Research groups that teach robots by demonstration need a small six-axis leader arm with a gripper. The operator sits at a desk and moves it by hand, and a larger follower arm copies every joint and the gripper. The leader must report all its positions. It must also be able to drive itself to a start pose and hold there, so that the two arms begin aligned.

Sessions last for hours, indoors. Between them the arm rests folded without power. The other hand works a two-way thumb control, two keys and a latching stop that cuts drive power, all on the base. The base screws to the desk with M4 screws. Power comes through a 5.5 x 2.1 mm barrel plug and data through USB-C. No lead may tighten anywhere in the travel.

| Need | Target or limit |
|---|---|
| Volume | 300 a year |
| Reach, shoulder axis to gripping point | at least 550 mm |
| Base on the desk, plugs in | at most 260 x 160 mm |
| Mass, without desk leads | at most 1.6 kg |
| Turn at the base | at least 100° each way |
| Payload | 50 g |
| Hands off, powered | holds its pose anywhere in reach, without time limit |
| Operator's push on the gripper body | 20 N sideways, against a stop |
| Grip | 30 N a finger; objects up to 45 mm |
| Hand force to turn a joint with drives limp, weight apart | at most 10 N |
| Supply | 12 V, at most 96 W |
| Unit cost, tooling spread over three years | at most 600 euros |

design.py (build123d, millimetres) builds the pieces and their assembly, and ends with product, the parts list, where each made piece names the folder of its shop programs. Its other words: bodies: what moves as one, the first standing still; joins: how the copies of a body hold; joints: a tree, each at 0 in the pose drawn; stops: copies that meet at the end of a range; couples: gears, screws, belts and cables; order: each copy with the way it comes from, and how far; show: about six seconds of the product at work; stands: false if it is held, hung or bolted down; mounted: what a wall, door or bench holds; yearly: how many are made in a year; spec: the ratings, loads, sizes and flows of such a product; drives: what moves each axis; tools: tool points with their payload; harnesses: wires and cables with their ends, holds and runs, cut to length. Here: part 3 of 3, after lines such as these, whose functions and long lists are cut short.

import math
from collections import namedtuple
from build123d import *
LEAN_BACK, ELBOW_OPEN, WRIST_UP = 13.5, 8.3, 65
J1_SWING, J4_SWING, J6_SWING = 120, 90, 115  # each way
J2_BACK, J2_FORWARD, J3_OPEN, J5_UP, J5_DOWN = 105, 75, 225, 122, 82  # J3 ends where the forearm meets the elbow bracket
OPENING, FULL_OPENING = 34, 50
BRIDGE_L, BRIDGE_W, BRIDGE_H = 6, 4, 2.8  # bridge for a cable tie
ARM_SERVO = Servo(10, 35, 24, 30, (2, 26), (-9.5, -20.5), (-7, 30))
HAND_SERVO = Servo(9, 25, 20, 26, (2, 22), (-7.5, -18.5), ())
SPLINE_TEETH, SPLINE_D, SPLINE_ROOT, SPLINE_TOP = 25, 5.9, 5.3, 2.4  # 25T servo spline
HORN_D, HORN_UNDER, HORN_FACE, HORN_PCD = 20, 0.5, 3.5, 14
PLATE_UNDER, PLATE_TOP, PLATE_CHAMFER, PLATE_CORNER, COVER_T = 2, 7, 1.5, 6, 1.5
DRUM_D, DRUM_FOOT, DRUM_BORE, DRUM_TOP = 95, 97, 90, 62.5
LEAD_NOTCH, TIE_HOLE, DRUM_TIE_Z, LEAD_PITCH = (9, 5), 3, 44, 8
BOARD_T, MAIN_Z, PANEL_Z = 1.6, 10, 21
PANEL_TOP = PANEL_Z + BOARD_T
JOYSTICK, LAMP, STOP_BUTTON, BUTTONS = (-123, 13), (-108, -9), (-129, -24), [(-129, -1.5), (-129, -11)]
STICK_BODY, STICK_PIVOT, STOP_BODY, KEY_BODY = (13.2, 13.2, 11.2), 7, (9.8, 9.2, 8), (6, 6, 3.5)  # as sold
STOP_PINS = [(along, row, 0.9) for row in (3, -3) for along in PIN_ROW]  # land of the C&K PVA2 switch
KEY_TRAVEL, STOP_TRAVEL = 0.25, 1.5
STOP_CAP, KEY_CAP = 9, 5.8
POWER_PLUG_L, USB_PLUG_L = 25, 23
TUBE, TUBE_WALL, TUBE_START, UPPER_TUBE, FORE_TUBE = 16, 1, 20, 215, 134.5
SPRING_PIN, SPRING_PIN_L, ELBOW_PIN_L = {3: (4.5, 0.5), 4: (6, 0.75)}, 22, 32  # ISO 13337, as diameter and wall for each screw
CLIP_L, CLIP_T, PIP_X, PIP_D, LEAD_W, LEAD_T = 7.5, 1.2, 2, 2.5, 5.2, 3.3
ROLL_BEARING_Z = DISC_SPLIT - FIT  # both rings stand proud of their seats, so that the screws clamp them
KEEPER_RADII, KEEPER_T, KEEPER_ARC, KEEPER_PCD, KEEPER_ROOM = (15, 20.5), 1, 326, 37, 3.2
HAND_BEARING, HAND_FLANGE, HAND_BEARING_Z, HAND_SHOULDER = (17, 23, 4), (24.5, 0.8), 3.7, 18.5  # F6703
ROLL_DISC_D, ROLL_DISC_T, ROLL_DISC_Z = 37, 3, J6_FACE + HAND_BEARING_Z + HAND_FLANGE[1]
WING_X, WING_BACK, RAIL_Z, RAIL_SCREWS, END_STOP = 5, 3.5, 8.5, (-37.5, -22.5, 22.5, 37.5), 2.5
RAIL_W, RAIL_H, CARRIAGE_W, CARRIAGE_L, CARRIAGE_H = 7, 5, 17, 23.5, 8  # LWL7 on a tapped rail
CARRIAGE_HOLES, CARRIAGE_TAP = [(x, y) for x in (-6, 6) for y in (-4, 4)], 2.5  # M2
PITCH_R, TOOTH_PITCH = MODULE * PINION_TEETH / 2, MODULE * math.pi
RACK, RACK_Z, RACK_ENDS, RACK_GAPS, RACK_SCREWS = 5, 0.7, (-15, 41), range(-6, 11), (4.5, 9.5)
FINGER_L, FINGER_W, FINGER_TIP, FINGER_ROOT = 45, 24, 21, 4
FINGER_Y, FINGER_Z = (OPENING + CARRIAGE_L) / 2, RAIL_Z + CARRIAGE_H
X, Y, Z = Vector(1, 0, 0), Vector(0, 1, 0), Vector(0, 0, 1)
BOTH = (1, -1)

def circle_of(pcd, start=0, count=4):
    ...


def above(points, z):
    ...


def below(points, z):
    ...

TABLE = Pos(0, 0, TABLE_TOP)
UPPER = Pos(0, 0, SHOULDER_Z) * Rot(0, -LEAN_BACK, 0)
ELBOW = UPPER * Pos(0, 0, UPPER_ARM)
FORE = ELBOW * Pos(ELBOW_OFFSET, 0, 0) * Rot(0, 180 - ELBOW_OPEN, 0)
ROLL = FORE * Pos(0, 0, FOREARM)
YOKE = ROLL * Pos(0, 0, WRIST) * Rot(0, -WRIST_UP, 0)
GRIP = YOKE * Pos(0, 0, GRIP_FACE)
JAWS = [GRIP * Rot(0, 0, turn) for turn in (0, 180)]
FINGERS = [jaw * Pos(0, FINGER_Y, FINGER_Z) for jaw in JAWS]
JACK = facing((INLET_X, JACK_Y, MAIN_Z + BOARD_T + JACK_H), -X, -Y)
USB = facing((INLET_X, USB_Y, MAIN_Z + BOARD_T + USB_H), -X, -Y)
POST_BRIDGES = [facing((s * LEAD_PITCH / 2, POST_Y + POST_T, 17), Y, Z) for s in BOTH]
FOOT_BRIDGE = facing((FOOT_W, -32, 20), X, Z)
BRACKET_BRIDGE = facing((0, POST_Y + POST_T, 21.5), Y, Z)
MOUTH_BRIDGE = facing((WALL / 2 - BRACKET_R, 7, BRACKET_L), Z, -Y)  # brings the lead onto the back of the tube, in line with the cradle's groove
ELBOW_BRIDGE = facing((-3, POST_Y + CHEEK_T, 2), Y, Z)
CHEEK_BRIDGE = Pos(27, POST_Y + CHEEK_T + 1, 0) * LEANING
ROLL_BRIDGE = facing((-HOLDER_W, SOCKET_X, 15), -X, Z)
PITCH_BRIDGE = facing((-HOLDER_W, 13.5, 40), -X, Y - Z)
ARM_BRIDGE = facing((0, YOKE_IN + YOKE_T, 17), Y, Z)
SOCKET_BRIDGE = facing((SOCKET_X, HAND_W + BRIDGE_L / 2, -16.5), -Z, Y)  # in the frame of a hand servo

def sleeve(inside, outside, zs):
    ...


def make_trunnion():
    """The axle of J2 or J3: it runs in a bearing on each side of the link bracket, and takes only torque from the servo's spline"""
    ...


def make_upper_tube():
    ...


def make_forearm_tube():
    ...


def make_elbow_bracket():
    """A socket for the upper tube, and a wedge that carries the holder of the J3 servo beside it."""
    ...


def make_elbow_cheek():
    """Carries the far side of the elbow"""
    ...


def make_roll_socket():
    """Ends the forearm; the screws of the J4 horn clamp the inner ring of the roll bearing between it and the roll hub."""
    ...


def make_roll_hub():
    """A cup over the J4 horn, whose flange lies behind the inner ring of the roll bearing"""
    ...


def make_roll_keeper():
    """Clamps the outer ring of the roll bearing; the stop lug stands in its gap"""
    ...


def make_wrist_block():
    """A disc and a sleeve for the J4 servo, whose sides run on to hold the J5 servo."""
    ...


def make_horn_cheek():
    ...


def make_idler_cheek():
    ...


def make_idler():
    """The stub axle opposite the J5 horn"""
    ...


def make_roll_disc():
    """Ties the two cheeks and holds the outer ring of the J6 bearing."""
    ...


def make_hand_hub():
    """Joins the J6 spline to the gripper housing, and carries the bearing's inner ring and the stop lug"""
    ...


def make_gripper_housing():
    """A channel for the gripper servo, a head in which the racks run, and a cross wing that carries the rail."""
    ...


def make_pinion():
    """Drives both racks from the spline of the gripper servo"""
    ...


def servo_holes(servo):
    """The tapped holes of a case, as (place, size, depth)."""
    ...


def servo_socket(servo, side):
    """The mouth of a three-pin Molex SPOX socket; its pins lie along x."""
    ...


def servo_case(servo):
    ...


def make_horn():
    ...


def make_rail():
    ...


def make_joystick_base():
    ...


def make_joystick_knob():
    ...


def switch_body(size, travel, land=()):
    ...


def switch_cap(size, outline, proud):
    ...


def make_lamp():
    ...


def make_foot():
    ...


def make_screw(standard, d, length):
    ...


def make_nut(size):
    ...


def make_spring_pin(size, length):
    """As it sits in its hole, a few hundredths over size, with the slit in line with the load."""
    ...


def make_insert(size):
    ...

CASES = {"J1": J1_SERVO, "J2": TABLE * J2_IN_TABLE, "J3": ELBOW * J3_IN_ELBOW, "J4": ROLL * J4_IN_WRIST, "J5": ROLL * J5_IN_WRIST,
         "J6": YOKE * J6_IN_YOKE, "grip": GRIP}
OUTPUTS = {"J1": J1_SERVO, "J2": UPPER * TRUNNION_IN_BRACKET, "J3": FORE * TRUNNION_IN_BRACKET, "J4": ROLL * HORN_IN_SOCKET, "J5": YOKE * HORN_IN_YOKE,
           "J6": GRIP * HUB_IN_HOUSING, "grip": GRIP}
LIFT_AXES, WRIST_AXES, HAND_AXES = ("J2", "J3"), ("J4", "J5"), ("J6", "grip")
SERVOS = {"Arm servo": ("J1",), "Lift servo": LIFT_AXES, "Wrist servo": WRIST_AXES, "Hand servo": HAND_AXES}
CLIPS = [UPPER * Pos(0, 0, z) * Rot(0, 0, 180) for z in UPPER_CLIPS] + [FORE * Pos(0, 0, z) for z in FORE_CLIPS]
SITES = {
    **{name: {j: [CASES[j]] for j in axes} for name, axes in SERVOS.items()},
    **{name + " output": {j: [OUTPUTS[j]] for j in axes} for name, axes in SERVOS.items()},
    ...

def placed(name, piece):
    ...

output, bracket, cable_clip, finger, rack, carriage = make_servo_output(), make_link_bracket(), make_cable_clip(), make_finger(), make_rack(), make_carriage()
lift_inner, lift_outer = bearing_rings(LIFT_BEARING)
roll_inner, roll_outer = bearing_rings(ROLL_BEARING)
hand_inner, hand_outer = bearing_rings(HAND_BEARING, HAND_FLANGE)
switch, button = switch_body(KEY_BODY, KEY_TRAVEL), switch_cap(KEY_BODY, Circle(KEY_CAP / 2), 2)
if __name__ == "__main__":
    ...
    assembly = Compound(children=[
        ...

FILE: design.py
        Pos(*JOYSTICK, PANEL_TOP) * make_joystick_base(),  # Joystick base-1
        Pos(*JOYSTICK, PANEL_TOP + STICK_PIVOT) * make_joystick_knob(),  # Joystick knob-1
        Pos(*STOP_BUTTON, PANEL_TOP) * switch_body(STOP_BODY, STOP_TRAVEL, STOP_PINS),  # Stop switch-1
        Pos(*STOP_BUTTON, PANEL_TOP) * switch_cap(STOP_BODY, RectangleRounded(STOP_CAP, STOP_CAP, 1.5), 5),  # Stop button-1
        *[place * switch for place in above(BUTTONS, PANEL_TOP)],  # Key switch
        *[place * button for place in above(BUTTONS, PANEL_TOP)],  # Key button
        Pos(*LAMP, PANEL_TOP) * make_lamp(),  # Lamp-1
        *[link * bracket for link in (UPPER, FORE)],  # Link bracket
        UPPER * Pos(0, 0, TUBE_START) * make_upper_tube(),  # Upper tube-1
        ELBOW * make_elbow_bracket(),  # Elbow bracket-1
        ELBOW * make_elbow_cheek(),  # Elbow cheek-1
        FORE * Pos(0, 0, TUBE_START) * make_forearm_tube(),  # Forearm tube-1
        *[place * cable_clip for place in CLIPS],  # Cable clip
        ROLL * make_roll_socket(),  # Roll socket-1
        ROLL * make_roll_hub(),  # Roll hub-1
        ROLL * Pos(0, 0, ROLL_BEARING_Z) * roll_inner,  # Roll bearing inner-1
        ROLL * Pos(0, 0, ROLL_BEARING_Z) * roll_outer,  # Roll bearing outer-1
        ROLL * Pos(0, 0, ROLL_BEARING_Z - KEEPER_T) * make_roll_keeper(),  # Roll keeper-1
        ROLL * make_wrist_block(),  # Wrist block-1
        YOKE * make_horn_cheek(),  # Horn cheek-1
        YOKE * make_idler_cheek(),  # Idler cheek-1
        YOKE * Pos(0, 0, ROLL_DISC_Z) * make_roll_disc(),  # Roll disc-1
        OUTPUTS["J6"] * make_hand_hub(),  # Hand hub-1
        OUTPUTS["J6"] * Pos(0, 0, HAND_BEARING_Z) * hand_inner,  # Hand bearing inner-1
        CASES["J6"] * Pos(0, 0, HAND_BEARING_Z) * hand_outer,  # Hand bearing outer-1
        GRIP * make_gripper_housing(),  # Gripper housing-1
        GRIP * make_pinion(),  # Pinion-1
        GRIP * Pos(0, 0, RAIL_Z) * make_rail(),  # Rail-1
        *[jaw * Pos(0, FINGER_Y, RAIL_Z) * carriage for jaw in JAWS],  # Carriage
        *[jaw * Pos(PITCH_R, 0, RACK_Z) * Rot(0, 0, 90) * rack for jaw in JAWS],  # Rack
        *[place * finger for place in FINGERS],  # Finger
        *placed("Arm servo", servo_case(ARM_SERVO)),  # Arm servo
        *placed("Arm servo output", output),  # Arm servo output
        *placed("Lift servo", servo_case(ARM_SERVO)),  # Lift servo
        *placed("Lift servo output", output),  # Lift servo output
        *placed("Wrist servo", servo_case(ARM_SERVO)),  # Wrist servo
        *placed("Wrist servo output", output),  # Wrist servo output
        *placed("Hand servo", servo_case(HAND_SERVO)),  # Hand servo
        *placed("Hand servo output", output),  # Hand servo output
        *placed("Trunnion", make_trunnion()),  # Trunnion
        *placed("Lift bearing inner", lift_inner),  # Lift bearing inner
        *placed("Lift bearing outer", lift_outer),  # Lift bearing outer
        *placed("Horn", make_horn()),  # Horn
        *placed("Idler", make_idler()),  # Idler
        *placed("Foot", make_foot()),  # Foot
        *placed("Spacer", sleeve(3.2, 6, (0, MAIN_Z - PLATE_TOP))),  # Spacer
        *placed("Insert M3", make_insert(3)),  # Insert M3
        *placed("Insert M4", make_insert(4)),  # Insert M4
        *placed("Nut M3", make_nut(3)),  # Nut M3
        *placed("Nut M4", make_nut(4)),  # Nut M4
        *placed("Spring pin 4.5x22", make_spring_pin(3, SPRING_PIN_L)),  # Spring pin 4.5x22
        *placed("Spring pin 4.5x32", make_spring_pin(3, ELBOW_PIN_L)),  # Spring pin 4.5x32
        *placed("Spring pin 6x22", make_spring_pin(4, SPRING_PIN_L)),  # Spring pin 6x22
        *placed("Cap screw M2x6", make_screw("ISO4762", 2, 6)),  # Cap screw M2x6
        *placed("Cap screw M2x8", make_screw("ISO4762", 2, 8)),  # Cap screw M2x8
        *placed("Cap screw M3x8", make_screw("ISO4762", 3, 8)),  # Cap screw M3x8
        *placed("Cap screw M3x12", make_screw("ISO4762", 3, 12)),  # Cap screw M3x12
        *placed("Cap screw M4x8", make_screw("ISO4762", 4, 8)),  # Cap screw M4x8
        *placed("Pan screw M2x5", make_screw("ISO7045", 2, 5)),  # Pan screw M2x5
        *placed("Pan screw M2x6", make_screw("ISO7045", 2, 6)),  # Pan screw M2x6
        *placed("Button screw M3x6", make_screw("ISO7380", 3, 6)),  # Button screw M3x6
        *placed("Button screw M3x10", make_screw("ISO7380", 3, 10)),  # Button screw M3x10
        *placed("Button screw M3x25", make_screw("ISO7380", 3, 25)),  # Button screw M3x25
        *placed("Button screw M3x35", make_screw("ISO7380", 3, 35)),  # Button screw M3x35
        *placed("Button screw M4x25", make_screw("ISO7380", 4, 25)),  # Button screw M4x25
        *placed("Countersunk screw M3x8", make_screw("ISO10642", 3, 8)),  # Countersunk screw M3x8
        *placed("Countersunk screw M3x10", make_screw("ISO10642", 3, 10)),  # Countersunk screw M3x10
        *placed("Countersunk screw M3x25", make_screw("ISO10642", 3, 25)),  # Countersunk screw M3x25
        *placed("Tapping screw", make_screw("TAPPING", 2.2, 6.5)),  # Tapping screw
    ])


# ---- Names, points and steps for the product
def point(frame, x=0, y=0, z=0):
    return [round(v, 3) for v in (frame * Pos(x, y, z)).position]


def way(frame, direction=Z):
    return [round(v, 6) for v in (frame * Pos(direction)).position - frame.position]


def sited(name, *sites):
    """The copies of a piece at those sites, with their places."""
    every = [(site, place) for site, places in SITES[name].items() for place in places]
    return {f"{name}-{k}": place for k, (site, place) in enumerate(every, 1) if site in sites}


def copies(name, *sites):
    return list(sited(name, *sites))


def case_of(axis):
    return next(copy for name in SERVOS for copy in copies(name, axis))


def shaft_of(axis):
    return next(copy for name in SERVOS for copy in copies(name + " output", axis))


def fixed_at(axis):
    """A servo's case, with what is screwed into it."""
    return [case_of(axis)] + [c for name in ("Cap screw M2x6", "Cap screw M2x8", "Pan screw M2x5", "Pan screw M2x6") for c in copies(name, axis)]


def turning_at(axis):
    """A servo's output, with its horn or trunnion and their screws."""
    names = ("Horn", "Trunnion", "Button screw M3x6", "Button screw M3x35", "Cap screw M3x8", "Countersunk screw M3x8", "Countersunk screw M3x10")
    return [shaft_of(axis)] + [c for name in names for c in copies(name, axis)]


def on_bracket(axis):
    return [c for name in ("Lift bearing inner", "Insert M3", "Spring pin 4.5x22", "Button screw M3x25", "Nut M3") for c in copies(name, axis)]


def put(names, direction=None, travel=30):
    step = {"put": [names] if isinstance(names, str) else names}
    return step if direction is None else {**step, "from": list(direction), "travel": travel}


def fit(name, site, travel=12):
    """Steps that bring the copies at a site in along their own axes, one step for each side."""
    sides = {}
    for copy, place in sited(name, site).items():
        sides.setdefault(tuple(way(place)), []).append(copy)
    return [put(names, direction, travel) for direction, names in sides.items()]


def group(name, steps, direction, travel=60):
    return [{"group": name, "steps": steps}, put("@" + name, direction, travel)]


def servo_steps(axis):
    return [put([case_of(axis), shaft_of(axis)]), *fit("Pan screw M2x6", axis), *fit("Horn", axis, 30), *fit("Button screw M3x6", axis)]


def pitch_steps(axis, bracket):
    """A link bracket gets its trunnion and bearing, and goes into the eye and onto the spline."""
    bearing = copies("Lift bearing inner", axis) + copies("Lift bearing outer", axis)
    steps = [put(bracket), *fit("Insert M3", axis), *fit("Trunnion", axis, 30), *fit("Countersunk screw M3x8", axis), put(bearing, -Y)]
    return [*group(axis + " axle", steps, Y, 50), *fit("Button screw M3x35", axis, 40)]


def cross_steps(site, pin, screw, nut):
    return [*fit("Spring pin " + pin, site, 40), *fit("Button screw " + screw, site, 70), *fit("Nut " + nut, site)]


def finger_steps(k, site):
    return [put(f"Finger-{k}", way(GRIP), 80), *fit("Cap screw M2x6", site, 60), *fit("Pan screw M2x6", site)]


def tapped(place, size, depth):
    return {"male": False, "d": size, "pitch": {2: 0.4, 3: 0.5}[size], "from": point(place), "to": point(place, z=-depth)}


def made(folder, material="PA12", finish="#35343c plastic", **more):
    return {"folder": folder, "material": material, "finish": finish, **more}


ORDER = [
    put("Base plate-1"), put("Base cover-1", -Z), put(copies("Foot", "plate"), -Z),
    *group("base drive", [*servo_steps("J1"), put("Servo seat-1", -Z), *fit("Cap screw M2x6", "J1")], Z),
    *fit("Cap screw M3x8", "seat", 60), put("Hub-1", Z), *fit("Cap screw M3x8", "J1", 20), *fit("Spacer", "main"),

    *group("main board", [put("Main board-1"), put(["Power socket-1", "USB socket-1"], Z)], Z), *fit("Button screw M3x10", "main"),
    *group("drum", [put("Drum-1"), *fit("Insert M3", "drum")], Z), put(["Base bearing inner-1", "Base bearing outer-1"], Z),
    *fit("Cap screw M3x8", "drum", 65),  # once the bearing has centred the drum on the servo
    put("Retainer-1", Z), *fit("Button screw M3x6", "retainer"),
    *group("turntable", [put("Turntable-1"), *fit("Insert M3", "post")], Z), *fit("Countersunk screw M3x25", "table", 60),
    *group("shoulder drive", servo_steps("J2"), Z), *pitch_steps("J2", "Link bracket-1"), put("Shoulder post-1", Y, 40), *fit("Cap screw M3x12", "post", 16),
    *fit("Pan screw M2x6", "foot"), *fit("Cap screw M2x8", "J2"),  # once the two bearings have set the servo's place
    put("Upper tube-1", way(UPPER), 40), *cross_steps("J2", "4.5x22", "M3x25", "M3"),
    {"group": "elbow drive", "steps": servo_steps("J3")},
    *group("elbow", [put("Elbow bracket-1"), put("@elbow drive", way(ELBOW, X), 55)], way(UPPER)), *pitch_steps("J3", "Link bracket-2"),
    put("Elbow cheek-1", Y), *cross_steps("elbow", "4.5x32", "M3x35", "M3"), *fit("Cap screw M2x6", "J3"),
    put("Forearm tube-1", way(FORE), 40), *cross_steps("J3", "4.5x22", "M3x25", "M3"),
    {"group": "wrist pitch drive", "steps": [*servo_steps("J5"), *fit("Idler", "J5"), *fit("Button screw M3x10", "J5", 16)]},
    *group("wrist", [*servo_steps("J4"), put("Wrist block-1", way(ROLL, -Z), 80), put("Roll hub-1", way(ROLL, -Z)),
                     put(["Roll bearing inner-1", "Roll bearing outer-1"], way(ROLL, -Z)), put("Roll keeper-1", way(ROLL, -Z)), *fit("Tapping screw", "keeper"),
                     put("Roll socket-1", way(ROLL, -Z)), *fit("Cap screw M3x8", "J4", 50),
                     *fit("Cap screw M2x6", "J4"),  # once the bearing has set the servo's place
                     put("@wrist pitch drive", way(ROLL), 50), *fit("Cap screw M2x6", "J5")], way(FORE), 32),
    *cross_steps("roll", "6x22", "M4x25", "M4"),
    *group("yoke", [put([case_of("J6"), shaft_of("J6")]), put("Hand hub-1", way(GRIP)), *fit("Button screw M3x6", "J6"),
                    put("Horn cheek-1", -Y), fit("Pan screw M2x5", "J6")[1]], -Y),
    *fit("Button screw M3x6", "cheek"), put("Idler cheek-1", Y), fit("Pan screw M2x5", "J6")[0],  # these side screws are tightened once the disc is on
    *group("roll disc", [put("Roll disc-1"), put(["Hand bearing inner-1", "Hand bearing outer-1"], way(GRIP, -Z))], way(GRIP)), *fit("Tapping screw", "disc"),
    put("Gripper housing-1", way(GRIP)), *fit("Countersunk screw M3x10", "J6", 55),
    put([case_of("grip"), shaft_of("grip")], way(GRIP, -X), 50), *fit("Pan screw M2x5", "grip"),
    *[put(f"Rack-{k}", way(jaw, Y), 70) for k, jaw in enumerate(JAWS, 1)], put("Pinion-1", way(GRIP)), *fit("Button screw M3x6", "grip"),
    put(["Rail-1", "Carriage-1", "Carriage-2"], way(GRIP)), *fit("Button screw M3x6", "rail"),
    *finger_steps(1, "far"), *finger_steps(2, "near"),
    *[put(f"Cable clip-{k}", way(place, X), 15) for k, place in enumerate(CLIPS, 1)],
    {"group": "panel", "steps": [put("Panel board-1"), put(["Joystick base-1", "Joystick knob-1"], Z), put(["Stop switch-1", "Stop button-1"], Z),
                                 put(["Key switch-1", "Key button-1"], Z), put(["Key switch-2", "Key button-2"], Z), put("Lamp-1", Z)]},
    *group("control box", [put("Control box-1"), *fit("Insert M3", "box"), *fit("Insert M4", "box"), put("@panel", -Z, 50),
                           *fit("Tapping screw", "panel", 30), put("Cradle-1", Z), *fit("Cap screw M4x8", "cradle")], Z, 30),
    *fit("Countersunk screw M3x10", "box"), put(["Power plug-1", "USB plug-1"], -X),
]

# ---- Wiring
# +12 V: desk supply, 10 A, through the power lead, the 8 A fuse F1 and the polarity guard Q2 on the main board.
# SERVO: 12 V behind Q1, which the latching stop button turns off, and so can the microcontroller. It feeds three branches, each through a shunt,
#   a self-resetting fuse against shorts, and a supply and a return contact of its own. A servo plug's contact bears 3 A.
# LOWER: plug J3, for the J1 and J2 servos; 2.3 A with both at their rated torque, 3 A allowed.
# ELBOW: plug J5, for the J3 servo; 1.4 A at its rated torque, 2 A allowed.
# WRIST: plug J5 and past the contacts of the J3 servo, for the J4, J5, J6 and gripper servos; 2.8 A with all at their rated torque, 3 A allowed.
# When a branch has taken more for half a second, the microcontroller turns its servos' torque down: a joint that is held back yields, and stays driven.
#   Should that fail, comparator U8 turns Q1 off within about a second of a lift servo's 4.2 A stall, and resets by itself. The silicone wires bear the stall currents.
# +3V3: regulator U1, 60 mA, for the microcontroller, the bus buffer, the shunt amplifiers, the comparator and the panel (joystick, two keys, lamp).
# Each servo has its driver and encoder inside. Three-wire leads chain those of a branch, and all branches share the data line.
LOWER_NETS, ELBOW_NETS, WRIST_NETS = [["GND", rail, "DATA"] for rail in ("LOWER", "ELBOW", "WRIST")]
ARM_NETS = ELBOW_NETS + WRIST_NETS[:2]
ALLOWED_AMPS = {"LOWER": 3, "ELBOW": 2, "WRIST": 3}
PANEL_NETS = ["+3V3", "GND", "JOY_X", "JOY_Y", "ENABLE", "MODE", "LAMP", "RUN"]
WORLD = Location()
LEAD_OVER, TRUNK_OVER = 1.9, 2.4  # from a tie bridge to the middle of three wires, and of five


def socket(axis, side):
    mouth = CASES[axis] * servo_socket(HAND_SERVO if axis in HAND_AXES else ARM_SERVO, side)
    return {"on": case_of(axis), "by": "SPOX 3", "at": point(mouth), "out": way(mouth), "row": way(mouth, X), "keyed": "both sockets are on one bus"}


def tie(copy, bridge, over=LEAD_OVER):
    return {"tie": copy, "at": point(bridge, z=BRIDGE_H + over), "along": way(bridge, X)}


def drum_tie(side, over=LEAD_OVER):
    return {"tie": "Drum-1", "at": [side * LEAD_PITCH / 2, DRUM_FOOT / 2 - 0.4 + over, DRUM_TIE_Z], "along": [0, 0, 1], "after": "@drum"}


def clip(k):
    return {"by": f"Cable clip-{k}", "at": point(CLIPS[k - 1], x=(TUBE + LEAD_T) / 2), "along": way(CLIPS[k - 1]), "row": way(CLIPS[k - 1], Y)}


def run(start, length, end, frame=WORLD, *points, dressed=False, cover="bonded"):
    return {"via": [start, length, *[point(frame, *p) for p in points], end], "dressed": dressed, **({"cover": cover} if cover else {})}


def trunk(*course, **more):
    """A run of five wires: a pair lies loose on a three-wire lead."""
    return run(*course, cover=None, **more)


def servo_wire(net, start, end, gauge, amps):
    return [net, start, end, f"AWG{gauge} silicone black", 0.01 if net == "DATA" else amps]


def bus_lead(name, nets, start, end, gauge, amps, holds, *runs, ends=(), wires=(), **more):
    through = [servo_wire(net, f"a.{pin}", f"b.{pin}", gauge, amps) for pin, net in enumerate(nets, 1)]
    return {"name": name, "ends": {"a": start, "b": end, **dict(ends)}, "holds": holds, "runs": list(runs), "wires": [*through, *wires], **more}


def desk_lead(name, kind, mouth, plug_length, by, length, end, cable, **rating):
    ends = {"plug": {"on": f"{kind} socket-1", "drawn": f"{kind} plug-1", "by": by, "at": point(mouth, z=plug_length), "out": way(mouth), **rating},
            "desk": {"by": "open", "at": end, "out": [1, 0.25, 0.05]}}
    return {"name": name, "ends": ends, "runs": [["plug", length, "desk"]], "cables": [{"from": "plug", "to": "desk", **cable}]}


HARNESSES = [
    bus_lead("Base lead", LOWER_NETS, {"board": "Main board-1", "ref": "J3"}, socket("J1", -1), 22, ALLOWED_AMPS["LOWER"], {},
             run("a", 84, "b", WORLD, (-71, -13, 27), (-65, -12, 18), (-58, -12, 9), (-44, -12, 9), (-28, -12, 13)), after="@main board"),
    bus_lead("Shoulder lead", LOWER_NETS, socket("J1", 1), {**socket("J2", 1), "after": "Shoulder post-1"}, 22, ALLOWED_AMPS["LOWER"],
             {"drum": drum_tie(-1), "post": {**tie("Shoulder post-1", TABLE * POST_BRIDGES[1]), "after": "Shoulder post-1"}},
             run("a", 136, "drum", WORLD, (28, -10, 14), (33, 8, 11), (18, 23, 9), (0, 36, 9), (0, 48, 9), (-2, 54, 17), (-4, 51, 32)),
             run("drum", 140, "post", WORLD, (-4, 56, 70), (-4, 56, 90), (-4, 44, 102), (-4, 31, 96)),
             run("post", 106, "b", WORLD, (-8, 30, 75), (-21, 30, 73), (-26, 19, 72), (-24, -14, 72), (-23, -25, 83), (-20, -36, 89), dressed=True), after="@base drive"),
    # Five wires go up to the elbow. Three end at its servo, and the wrist's pair goes on with the data wire from that servo's second socket
    bus_lead("Arm lead", ELBOW_NETS, {"board": "Main board-1", "ref": "J5"}, socket("J3", 1), 22, ALLOWED_AMPS["ELBOW"],
             {"drum": {**drum_tie(1, TRUNK_OVER), "after": "Cable clip-3"}, "post": tie("Shoulder post-1", TABLE * POST_BRIDGES[0], TRUNK_OVER), "foot": tie("Turntable-1", TABLE * FOOT_BRIDGE, TRUNK_OVER),
              "bracket": tie("Link bracket-1", UPPER * BRACKET_BRIDGE, TRUNK_OVER), "mouth": tie("Link bracket-1", UPPER * MOUTH_BRIDGE, TRUNK_OVER),
              "low": clip(1), "high": clip(2), "top": tie("Elbow cheek-1", ELBOW * ELBOW_BRIDGE, TRUNK_OVER),
              "cheek": tie("Elbow cheek-1", ELBOW * CHEEK_BRIDGE), "forearm": tie("Link bracket-2", FORE * BRACKET_BRIDGE), "tube": clip(3),
              "wrist": tie("Wrist block-1", ROLL * ROLL_BRIDGE)},
             trunk("a", 142, "drum", WORLD, (-71, 1.5, 28), (-65, 6, 20), (-63, 18, 11), (-57, 27, 9.5), (-48, 31, 10), (-36, 45, 13), (-16, 57, 18), (1, 56, 27)),
             trunk("drum", 140, "post", WORLD, (4, 56, 70), (4, 56, 90), (4, 44, 102), (4, 31, 96)),
             trunk("post", 102, "foot", WORLD, (8, 30, 75), (21, 30, 72), (28, 20, 69), (25.5, -20, 69), (22, -32, 73), dressed=True),
             trunk("foot", 120, "bracket", WORLD, (28, -28, 96), (42, -8, 92), (40, 16, 90), (20, 31, 94), (3, 30, 104)),
             trunk("bracket", 48, "mouth", UPPER, (-3, 24, 38), (-9, 16, 53)),
             trunk("mouth", 48, "low", UPPER, (-11, 1, 60), (-10.5, 0, 80)),
             trunk("low", 92.5, "high", dressed=True),
             trunk("high", 61, "top", ELBOW, (-12, 5, -35), (-12, 15, -28), (-7, 24, -15), dressed=True),
             run("top", 136, "b", ELBOW, (-3, 23, 15), (-1, 10, 19), (1, -13, 19), (14, -17, 18.5), (28, -17, 18), (32, -19, 32), (33, -27, 40), (34, -36, 34), (34, -38, 20), dressed=True),
             run("top", 65, "cheek", ELBOW, (0, 25, 14), (10, 25, 12), (13, 25, -8), (20, 24, -16), dressed=True),
             run("c", 92, "cheek", ELBOW, (34, -35, -20), (30, -18, -24), (24, 8, -22), (26, 21, -19), dressed=True, cover="sleeve"),
             run("cheek", 175, "forearm", ELBOW, (29, 49, 26), (38, 47, 59), (42, 30, 38), (46, 28, 0)),
             run("forearm", 85, "tube", FORE, (2, 23, 44), (9, 12, 68), (10, 2, 90), dressed=True),
             run("tube", 110, "wrist", ROLL, (12, 6, -48), (4, 18, -36), (-16, 18, -22), (-24, 12, -2)),
             run("wrist", 17, "d", ROLL, (-18.5, 12, 24), dressed=True),
             ends={"c": socket("J3", -1), "d": socket("J4", -1)}, after="Cable clip-3",
             wires=[servo_wire(net, start, f"d.{pin}", 22, ALLOWED_AMPS["WRIST"]) for pin, (net, start) in enumerate(zip(WRIST_NETS, ("a.4", "a.5", "c.3")), 1)]),
    bus_lead("Wrist lead", WRIST_NETS, socket("J4", 1), socket("J5", 1), 24, 1.9, {}, run("a", 46, "b", ROLL, (19, 11, 30), (23, 9, 41), (19, 10, 52))),
    bus_lead("Yoke lead", WRIST_NETS, {**socket("J5", -1), "after": "Idler cheek-1"}, socket("J6", -1), 24, 1,
             {"wrist": {**tie("Wrist block-1", ROLL * PITCH_BRIDGE), "after": "Idler cheek-1"}, "arm": {**tie("Idler cheek-1", YOKE * ARM_BRIDGE), "after": "Idler cheek-1"}},
             run("a", 22, "wrist", ROLL, (-18.5, 10, 52), dressed=True),
             run("wrist", 105, "arm", ROLL, (-19, 28, 34), (-10, 42, 42), (3, 40, 55), (3, 29, 65)),
             run("arm", 66, "b", YOKE, (-6, 24, 28), (-7, 10, 25), (-1, 6, 23.5), (8, 2, 23.5), (12, -5, 25), (12, -12, 29)), after="Hand hub-1"),
    bus_lead("Gripper lead", WRIST_NETS, socket("J6", 1), socket("grip", 1), 24, 0.5,
             {"yoke": tie("Idler cheek-1", CASES["J6"] * SOCKET_BRIDGE, 2.7), "housing": tie("Gripper housing-1", GRIP * SOCKET_BRIDGE, 2.7)},
             run("a", 7.5, "yoke"), run("yoke", 84, "housing", YOKE, (12, 30, 35), (12, 46, 54), (12, 30, 73)), run("housing", 7.5, "b")),
    {"name": "Panel lead", "after": "@main board", "ends": {"a": {"board": "Main board-1", "ref": "J4"}, "b": {"board": "Panel board-1", "ref": "J1"}},
     "runs": [["a", 70, [-82, 14, 22], [-66, 12, 21], [-64, 7, 28], [-80, 6, 26], "b"]],
     "wires": [[net, f"a.{pin}", f"b.{pin}", "AWG28 " + colour, 0.02]
               for pin, (net, colour) in enumerate(zip(PANEL_NETS, "red black yellow green blue white orange violet".split()), 1)]},
    desk_lead("Power lead", "Power", JACK, POWER_PLUG_L, "barrel", 37, [-199, -11, 17],
              {"kind": "2x0.75 flexible cable", "d": 3.6, "cores": [["VIN", "1", "1", "red", 8], ["GND", "2", "2", "black", 8]]}, amps=8),
    desk_lead("Data lead", "USB", USB, USB_PLUG_L, "USB-C", 47, [-208, 16, 13], {"kind": "black USB cable", "d": 3, "amps": 0.1}),
]

SERVO_NAME = "serial bus servo 12 V, case {} with side holes and side sockets, {} stalled, 12-bit magnetic encoder"
LARGE_CASE = "45 x 24 x 30 (36.5 over the horn screw)"
ARM_SERVO_NAME = SERVO_NAME.format(LARGE_CASE, "345:1 metal gears, 2.9 N m and 2.7 A")
LIFT_SERVO_NAME = SERVO_NAME.format(LARGE_CASE, "coreless, 345:1 steel gears, 4.9 N m and 4.2 A")
WRIST_SERVO_NAME = SERVO_NAME.format(LARGE_CASE, "147:1 metal gears, 1.2 N m and 2.7 A")  # the low ratio turns lightly by hand
HAND_SERVO_NAME = SERVO_NAME.format("34 x 20 x 26", "320:1 metal gears, 1.4 N m and 1.5 A")
TORQUES = {"Arm servo": (0.98, 2.9), "Lift servo": (1.57, 4.9), "Wrist servo": (0.41, 1.2), "Hand servo": (0.44, 1.4)}  # rated and peak
GUIDE_NAME = "miniature linear guide LWL7, tapped rail with two carriages, 4.7 N m static pitch moment each"
STICK_NAME = "thumb joystick Alps RKJXV, 11.2 high, two 10k potentiometers, spring centred"
STOP_NAME = "latching push switch C&K PVA2, two changeover poles, 32 V 0.1 A with cap"
KEY_NAME = "tactile switch 6 x 6, 12 V 50 mA, with long stem and cap"
SHAFT_THREAD = [tapped(Pos(0, 0, SPLINE_TOP), 3, 6)]
BLACK_STEEL, ANODISED = "blackened steel", "black anodised"
MM_A_DEGREE = math.radians(PITCH_R)
STROKE = [-OPENING / 2, (FULL_OPENING - OPENING) / 2]
PRESSED = {"stop": ("Stop", 1, STOP_BUTTON, STOP_TRAVEL), "enable key": ("Key", 1, BUTTONS[0], KEY_TRAVEL), "mode key": ("Key", 2, BUTTONS[1], KEY_TRAVEL)}
INSERT_HOSTS = {"drum": "Drum-1", "box": "Control box-1", "post": "Turntable-1", "J2": "Link bracket-1", "J3": "Link bracket-2"}
PINNED = [("4.5x22", "J2", "Link bracket-1", "Upper tube-1"), ("4.5x32", "elbow", "Elbow bracket-1", "Elbow cheek-1", "Upper tube-1"),
          ("4.5x22", "J3", "Link bracket-2", "Forearm tube-1"), ("6x22", "roll", "Roll socket-1", "Forearm tube-1")]
OVER, PICK = {"J2": 16, "J3": 65, "J5": -136}, {"J2": 27, "J3": 55, "J5": -115}

product = {
    "name": "Six-axis desktop leader arm with gripper",
    "yearly": 300,
    "pieces": {
        "Base plate": made("base_plate", "aluminium 6061-T6", ANODISED),
        "Base cover": made("base_cover", "ABS"),
        "Servo seat": made("servo_seat"),
        "Drum": made("drum", "ABS"),
        "Hub": made("hub", "aluminium 6061-T6", "aluminium"),
        "Retainer": made("retainer", "aluminium 5052-H32", "aluminium"),
        "Turntable": made("turntable"),
        "Shoulder post": made("shoulder_post"),
        "Control box": made("control_box"),
        "Cradle": made("cradle"),
        "Main board": made("main_board", "FR4", "green plastic"),
        "Panel board": made("panel_board", "FR4", "green plastic"),
        "Link bracket": made("link_bracket"),
        "Upper tube": made("upper_tube", "aluminium 6063-T6", ANODISED),
        "Forearm tube": made("forearm_tube", "aluminium 6063-T6", ANODISED),
        "Cable clip": made("cable_clip"),
        "Elbow bracket": made("elbow_bracket"),
        "Elbow cheek": made("elbow_cheek"),
        "Roll socket": made("roll_socket"),
        "Roll hub": made("roll_hub", "aluminium 6061-T6", "aluminium"),
        "Roll keeper": made("roll_keeper", "aluminium 5052-H32", "aluminium"),
        "Wrist block": made("wrist_block"),
        "Horn cheek": made("horn_cheek"),
        "Idler cheek": made("idler_cheek"),
        "Trunnion": made("trunnion", "aluminium 6061-T6", ANODISED),
        "Idler": made("idler", "acetal (POM)", "black plastic"),
        "Roll disc": made("roll_disc", "aluminium 5052-H32", "aluminium"),
        "Hand hub": made("hand_hub", "aluminium 6061-T6", "aluminium"),
        "Gripper housing": made("gripper_housing"),
        "Pinion": made("pinion", "brass C360", "brass"),
        "Rack": made("rack", "aluminium 6061-T6", "aluminium"),
        "Finger": made("finger", finish="black plastic"),
        "Arm servo": {"bought": ARM_SERVO_NAME, "finish": "#26262b plastic", "grams": 52, "threads": [tapped(*h) for h in servo_holes(ARM_SERVO)]},
        "Arm servo output": {"bought": ARM_SERVO_NAME, "finish": "steel", "grams": 3, "threads": SHAFT_THREAD},
        "Lift servo": {"bought": LIFT_SERVO_NAME, "finish": "#26262b plastic", "grams": 71.5, "threads": [tapped(*h) for h in servo_holes(ARM_SERVO)]},
        "Lift servo output": {"bought": LIFT_SERVO_NAME, "finish": "steel", "grams": 3, "threads": SHAFT_THREAD},
        "Wrist servo": {"bought": WRIST_SERVO_NAME, "finish": "#26262b plastic", "grams": 52, "threads": [tapped(*h) for h in servo_holes(ARM_SERVO)]},
        "Wrist servo output": {"bought": WRIST_SERVO_NAME, "finish": "steel", "grams": 3, "threads": SHAFT_THREAD},
        "Hand servo": {"bought": HAND_SERVO_NAME, "finish": "#26262b plastic", "grams": 33, "threads": [tapped(*h) for h in servo_holes(HAND_SERVO)]},
        "Hand servo output": {"bought": HAND_SERVO_NAME, "finish": "steel", "grams": 3, "threads": SHAFT_THREAD},
        "Horn": {"bought": "servo disc horn, 25T, 20 mm, four M3 holes on a 14 mm circle", "material": "aluminium 6061-T6", "finish": "gold anodised", "grams": 2.3,
                 "threads": [tapped(p, 3, HORN_FACE - HORN_UNDER) for p in above(circle_of(HORN_PCD), HORN_FACE)]},
        "Base bearing inner": {"bought": "ball bearing 6808-ZZ, 40 x 52 x 7", "finish": "steel", "grams": 13},
        "Base bearing outer": {"bought": "ball bearing 6808-ZZ, 40 x 52 x 7", "finish": "steel", "grams": 20},
        "Lift bearing inner": {"bought": "ball bearing 6800-ZZ, 10 x 19 x 5", "finish": "steel", "grams": 2},
        "Lift bearing outer": {"bought": "ball bearing 6800-ZZ, 10 x 19 x 5", "finish": "steel", "grams": 3.5},
        "Hand bearing inner": {"bought": "flanged ball bearing F6703-ZZ, 17 x 23 x 4", "finish": "steel", "grams": 1.8},
        "Hand bearing outer": {"bought": "flanged ball bearing F6703-ZZ, 17 x 23 x 4", "finish": "steel", "grams": 2.6},
        "Roll bearing inner": {"bought": "ball bearing 6705-ZZ, 25 x 32 x 4", "finish": "steel", "grams": 3},
        "Roll bearing outer": {"bought": "ball bearing 6705-ZZ, 25 x 32 x 4", "finish": "steel", "grams": 4},
        "Rail": {"bought": GUIDE_NAME, "finish": "stainless steel", "grams": 21,
                 "threads": [tapped(p, 3, RAIL_H) for p in below([(0, y) for y in RAIL_SCREWS], 0)]},
        "Carriage": {"bought": GUIDE_NAME, "finish": "stainless steel", "grams": 9.1,
                     "threads": [tapped(p, 2, CARRIAGE_TAP) for p in above(CARRIAGE_HOLES, CARRIAGE_H)]},
        "Joystick base": {"bought": STICK_NAME, "finish": "steel", "grams": 5},
        "Joystick knob": {"bought": STICK_NAME, "finish": "black plastic", "grams": 1},
        "Stop switch": {"bought": STOP_NAME, "finish": "black plastic", "grams": 0.9},
        "Stop button": {"bought": STOP_NAME, "finish": "#55586a plastic", "grams": 0.5},
        "Key switch": {"bought": KEY_NAME, "finish": "black plastic", "grams": 0.3},
        "Key button": {"bought": KEY_NAME, "finish": "black plastic", "grams": 0.2},
        "Lamp": {"bought": "red surface-mount LED 2 V 20 mA with 3 mm light pipe", "finish": "#ff2848 plastic", "grams": 0.2},
        "Power socket": {"bought": "DC barrel socket 5.5 x 2.1, 24 V 8 A, PJ-063AH", "finish": "black plastic", "grams": 2},
        "Power plug": {"bought": "moulded DC barrel plug 5.5 x 2.1, 12 V 8 A", "finish": "black plastic", "grams": 4},
        "USB socket": {"bought": "USB-C receptacle TYPE-C-31-M-12", "finish": "steel", "grams": 0.6},
        "USB plug": {"bought": "moulded USB-C plug", "finish": "black plastic", "grams": 3},
        "Foot": {"bought": "FOOT 10x2"},
        "Spacer": {"bought": "nylon spacer 3.2 x 6 x 3", "material": "PA6", "finish": "white plastic", "grams": 0.1},
        "Insert M3": {"bought": "INSERT M3x4"},
        "Insert M4": {"bought": "INSERT M4x5"},
        "Nut M3": {"bought": "ISO4032 M3", "finish": BLACK_STEEL},
        "Nut M4": {"bought": "ISO4035 M4", "finish": BLACK_STEEL},
        **{"Spring pin " + size: {"bought": "slotted spring pin, light duty, ISO 13337 " + size, "material": "spring steel", "finish": BLACK_STEEL, "grams": grams}
           for size, grams in (("4.5x22", 1.1), ("4.5x32", 1.6), ("6x22", 2.1))},
        # The machine screws are bought with a nylon locking patch
        **{f"Cap screw {size}": {"bought": f"ISO4762 {size}", "finish": BLACK_STEEL} for size in ("M2x6", "M2x8", "M3x8", "M3x12", "M4x8")},
        **{f"Button screw {size}": {"bought": f"ISO7380 {size}", "finish": BLACK_STEEL} for size in ("M3x6", "M3x10", "M3x25", "M3x35", "M4x25")},
        **{f"Countersunk screw {size}": {"bought": f"ISO10642 {size}", "finish": BLACK_STEEL} for size in ("M3x8", "M3x10", "M3x25")},
        "Pan screw M2x5": {"bought": "ISO7045 M2x5", "finish": BLACK_STEEL},
        "Pan screw M2x6": {"bought": "ISO7045 M2x6", "finish": "stainless steel"},
        "Tapping screw": {"bought": "TAPPING 2.2x6.5"},
    },
    "bodies": {
        "base": ["Base plate-1"],
        "turntable": ["Turntable-1", "Hub-1", "Base bearing inner-1", "Shoulder post-1", *turning_at("J1"), *fixed_at("J2"), "Lift bearing outer-1", *copies("Insert M3", "post"),
                      *copies("Countersunk screw M3x25", "table"), *copies("Pan screw M2x6", "foot"), *copies("Cap screw M3x12", "post")],
        "upper arm": ["Link bracket-1", "Upper tube-1", "Elbow bracket-1", "Elbow cheek-1", "Cable clip-1", "Cable clip-2", *turning_at("J2"),
                      *on_bracket("J2"), *fixed_at("J3"), "Lift bearing outer-2", *copies("Spring pin 4.5x32", "elbow"), *copies("Button screw M3x35", "elbow"), *copies("Nut M3", "elbow")],
        "forearm": ["Link bracket-2", "Forearm tube-1", "Roll socket-1", "Roll hub-1", "Roll bearing inner-1", "Cable clip-3", *turning_at("J3"), *on_bracket("J3"),
                    *turning_at("J4"), *copies("Spring pin 6x22", "roll"), *copies("Button screw M4x25", "roll"), *copies("Nut M4", "roll")],
        "wrist": ["Wrist block-1", "Roll bearing outer-1", "Roll keeper-1", *copies("Tapping screw", "keeper"), *fixed_at("J4"), *fixed_at("J5"),
                  *copies("Idler", "J5"), *copies("Button screw M3x10", "J5")],
        "yoke": ["Horn cheek-1", "Idler cheek-1", "Roll disc-1", "Hand bearing outer-1", *copies("Tapping screw", "disc"), *turning_at("J5"),
                 *copies("Button screw M3x6", "cheek"), *fixed_at("J6")],
        "gripper": ["Gripper housing-1", "Hand hub-1", "Hand bearing inner-1", "Rail-1", *turning_at("J6"), *fixed_at("grip"), *copies("Button screw M3x6", "rail")],
        "pinion": ["Pinion-1", *turning_at("grip")],
        **{site + " finger": [f"Finger-{k}", f"Rack-{k}", f"Carriage-{k}", *copies("Cap screw M2x6", site),
                              *copies("Pan screw M2x6", site)] for k, site in ((1, "far"), (2, "near"))},
        "stick": ["Joystick knob-1"],
        **{name: [f"{kind} button-{k}"] for name, (kind, k, *_) in PRESSED.items()},
    },
    "joins": [
        *[[part, "Base plate-1", "glue"] for part in ["Base cover-1", *copies("Foot", "plate")]],  # self-adhesive
        # The inserts are knurled and melted in
        *[[insert, host, "press"] for site, host in INSERT_HOSTS.items() for insert in copies("Insert M3", site) + copies("Insert M4", site)],
        *[[pin, host, "press"] for size, site, *hosts in PINNED for pin in copies("Spring pin " + size, site) for host in hosts],
        *[[f"Lift bearing inner-{k}", f"Trunnion-{k}", "press"] for k in (1, 2)],
        ["Lift bearing outer-1", "Turntable-1", "press"], ["Lift bearing outer-2", "Elbow bracket-1", "press"], ["Hand bearing outer-1", "Roll disc-1", "press"],
        ["Cable clip-1", "Upper tube-1", "snap"], ["Cable clip-2", "Upper tube-1", "snap"], ["Cable clip-3", "Forearm tube-1", "snap"],
        *[[part, "Main board-1", "solder"] for part in ("Power socket-1", "USB socket-1")],
        *[[part, "Panel board-1", "solder"] for part in ("Joystick base-1", "Stop switch-1", "Key switch-1", "Key switch-2", "Lamp-1")],
        ["Power plug-1", "Power socket-1", "press"], ["USB plug-1", "USB socket-1", "press"],  # contact springs hold them, and they pull out
    ],
    "joints": [
        {"name": "J1", "type": "hinge", "on": "base", "moves": "turntable", "at": point(TABLE), "axis": [0, 0, 1], "range": [-J1_SWING, J1_SWING]},
        {"name": "J2", "type": "hinge", "on": "turntable", "moves": "upper arm", "at": point(UPPER), "axis": [0, 1, 0],
         "range": [LEAN_BACK - J2_BACK, LEAN_BACK + J2_FORWARD]},
        {"name": "J3", "type": "hinge", "on": "upper arm", "moves": "forearm", "at": point(FORE), "axis": [0, -1, 0], "range": [-ELBOW_OPEN, J3_OPEN - ELBOW_OPEN]},
        {"name": "J4", "type": "hinge", "on": "forearm", "moves": "wrist", "at": point(ROLL), "axis": way(ROLL), "range": [-J4_SWING, J4_SWING]},
        {"name": "J5", "type": "hinge", "on": "wrist", "moves": "yoke", "at": point(YOKE), "axis": [0, -1, 0], "range": [-J5_DOWN - WRIST_UP, J5_UP - WRIST_UP]},
        {"name": "J6", "type": "hinge", "on": "yoke", "moves": "gripper", "at": point(CASES["J6"]), "axis": way(GRIP), "range": [-J6_SWING, J6_SWING]},
        {"name": "grip", "type": "hinge", "on": "gripper", "moves": "pinion", "at": point(GRIP), "axis": way(GRIP), "range": [s / MM_A_DEGREE for s in STROKE]},
        *[{"name": site + " slide", "type": "slide", "on": "gripper", "moves": site + " finger", "at": point(place), "axis": way(place, Y), "range": STROKE}
          for site, place in zip(("far", "near"), FINGERS)],
        {"name": "stick", "type": "ball", "on": "base", "moves": "stick", "at": [*JOYSTICK, PANEL_TOP + STICK_PIVOT], "axis": [0, 0, 1],
         "range": [-15, 15]},  # a gimbal, which tilts both ways but doesn't turn
        *[{"name": name, "type": "slide", "on": "base", "moves": name, "at": [*at, PANEL_TOP], "axis": [0, 0, -1], "range": [0, travel]}
          for name, (_, _, at, travel) in PRESSED.items()],
    ],
    "couples": [{"follows": site + " slide", "drive": "grip", "ratio": MM_A_DEGREE, "between": [f"Rack-{k}", "Pinion-1"]} for k, site in ((1, "far"), (2, "near"))],
    "stops": [
        *[{"joint": "J1", "at": s * J1_SWING, "between": ["Turntable-1", "Drum-1"]} for s in BOTH],
        {"joint": "J2", "at": LEAN_BACK - J2_BACK, "between": ["Upper tube-1", "Cradle-1"]},
        *[{"joint": "J4", "at": s * J4_SWING, "between": ["Wrist block-1", "Roll socket-1"]} for s in BOTH],
        *[{"joint": "J5", "at": end - WRIST_UP, "between": ["Idler cheek-1", "Wrist block-1"]} for end in (-J5_DOWN, J5_UP)],
        *[{"joint": "J6", "at": s * J6_SWING, "between": ["Hand hub-1", "Horn cheek-1"]} for s in BOTH],
        {"joint": "grip", "at": STROKE[0] / MM_A_DEGREE, "between": ["Finger-1", "Finger-2"]},
        {"joint": "grip", "at": STROKE[1] / MM_A_DEGREE, "between": ["Carriage-1", "Gripper housing-1"]},
    ],
    # Speed is limited in the servos, and so is the gripper's torque, to its rated value: 30 N a finger after the losses of mesh and rack guides
    # J2 holds the arm without end to about 300 mm of reach; further out, as on any leader arm, the operator's hand carries it
    "drives": [{"joint": j, "by": [case_of(j), shaft_of(j)], "rated": rated, "peak": peak, "speed": 270} for name, (rated, peak) in TORQUES.items() for j in SERVOS[name]],
    "tools": [{"on": "Gripper housing-1", "at": point(GRIP, z=FINGER_Z + FINGER_L - 10), "payload_kg": 0.05}],
    "harnesses": HARNESSES,
    "order": ORDER,
    "show": [
        {"move": {"J1": -35, **OVER, "grip": 60}, "seconds": 1.1},
        {"move": PICK, "seconds": 0.5},
        {"move": {"grip": -70}, "seconds": 0.5},
        {"move": OVER, "seconds": 0.5},
        {"move": {"J1": 10, "J2": 5, "J3": 80, "J4": 60, "J5": -50, "J6": -80}, "seconds": 0.9},
        {"move": {"J1": 60, **OVER, "J4": 0, "J6": 45}, "seconds": 0.9},
        {"move": PICK, "seconds": 0.5},
        {"move": {"grip": 60}, "seconds": 0.5},
        {"move": OVER, "seconds": 0.5},
        {"move": {"J1": 0, "J2": 0, "J3": 0, "J5": 0, "J6": 0, "grip": 0}, "seconds": 1.1},
    ],
    "stands": False,  # stretched out, it needs its desk screws
    "mounted": ["Base plate-1"],
    "spec": {"grams": 1200, "volts": 12, "watts": 96,
             "loads": [{"on": "Gripper housing-1", "newtons": 20, "way": [0, 1, 0], "at": point(GRIP)}],  # the operator's hand, against a stop
             "work": [{"drive": "grip", "by": "motor", "out": "far slide", "travel": FULL_OPENING / 2, "newtons": 30, "rated": 440}]},
}
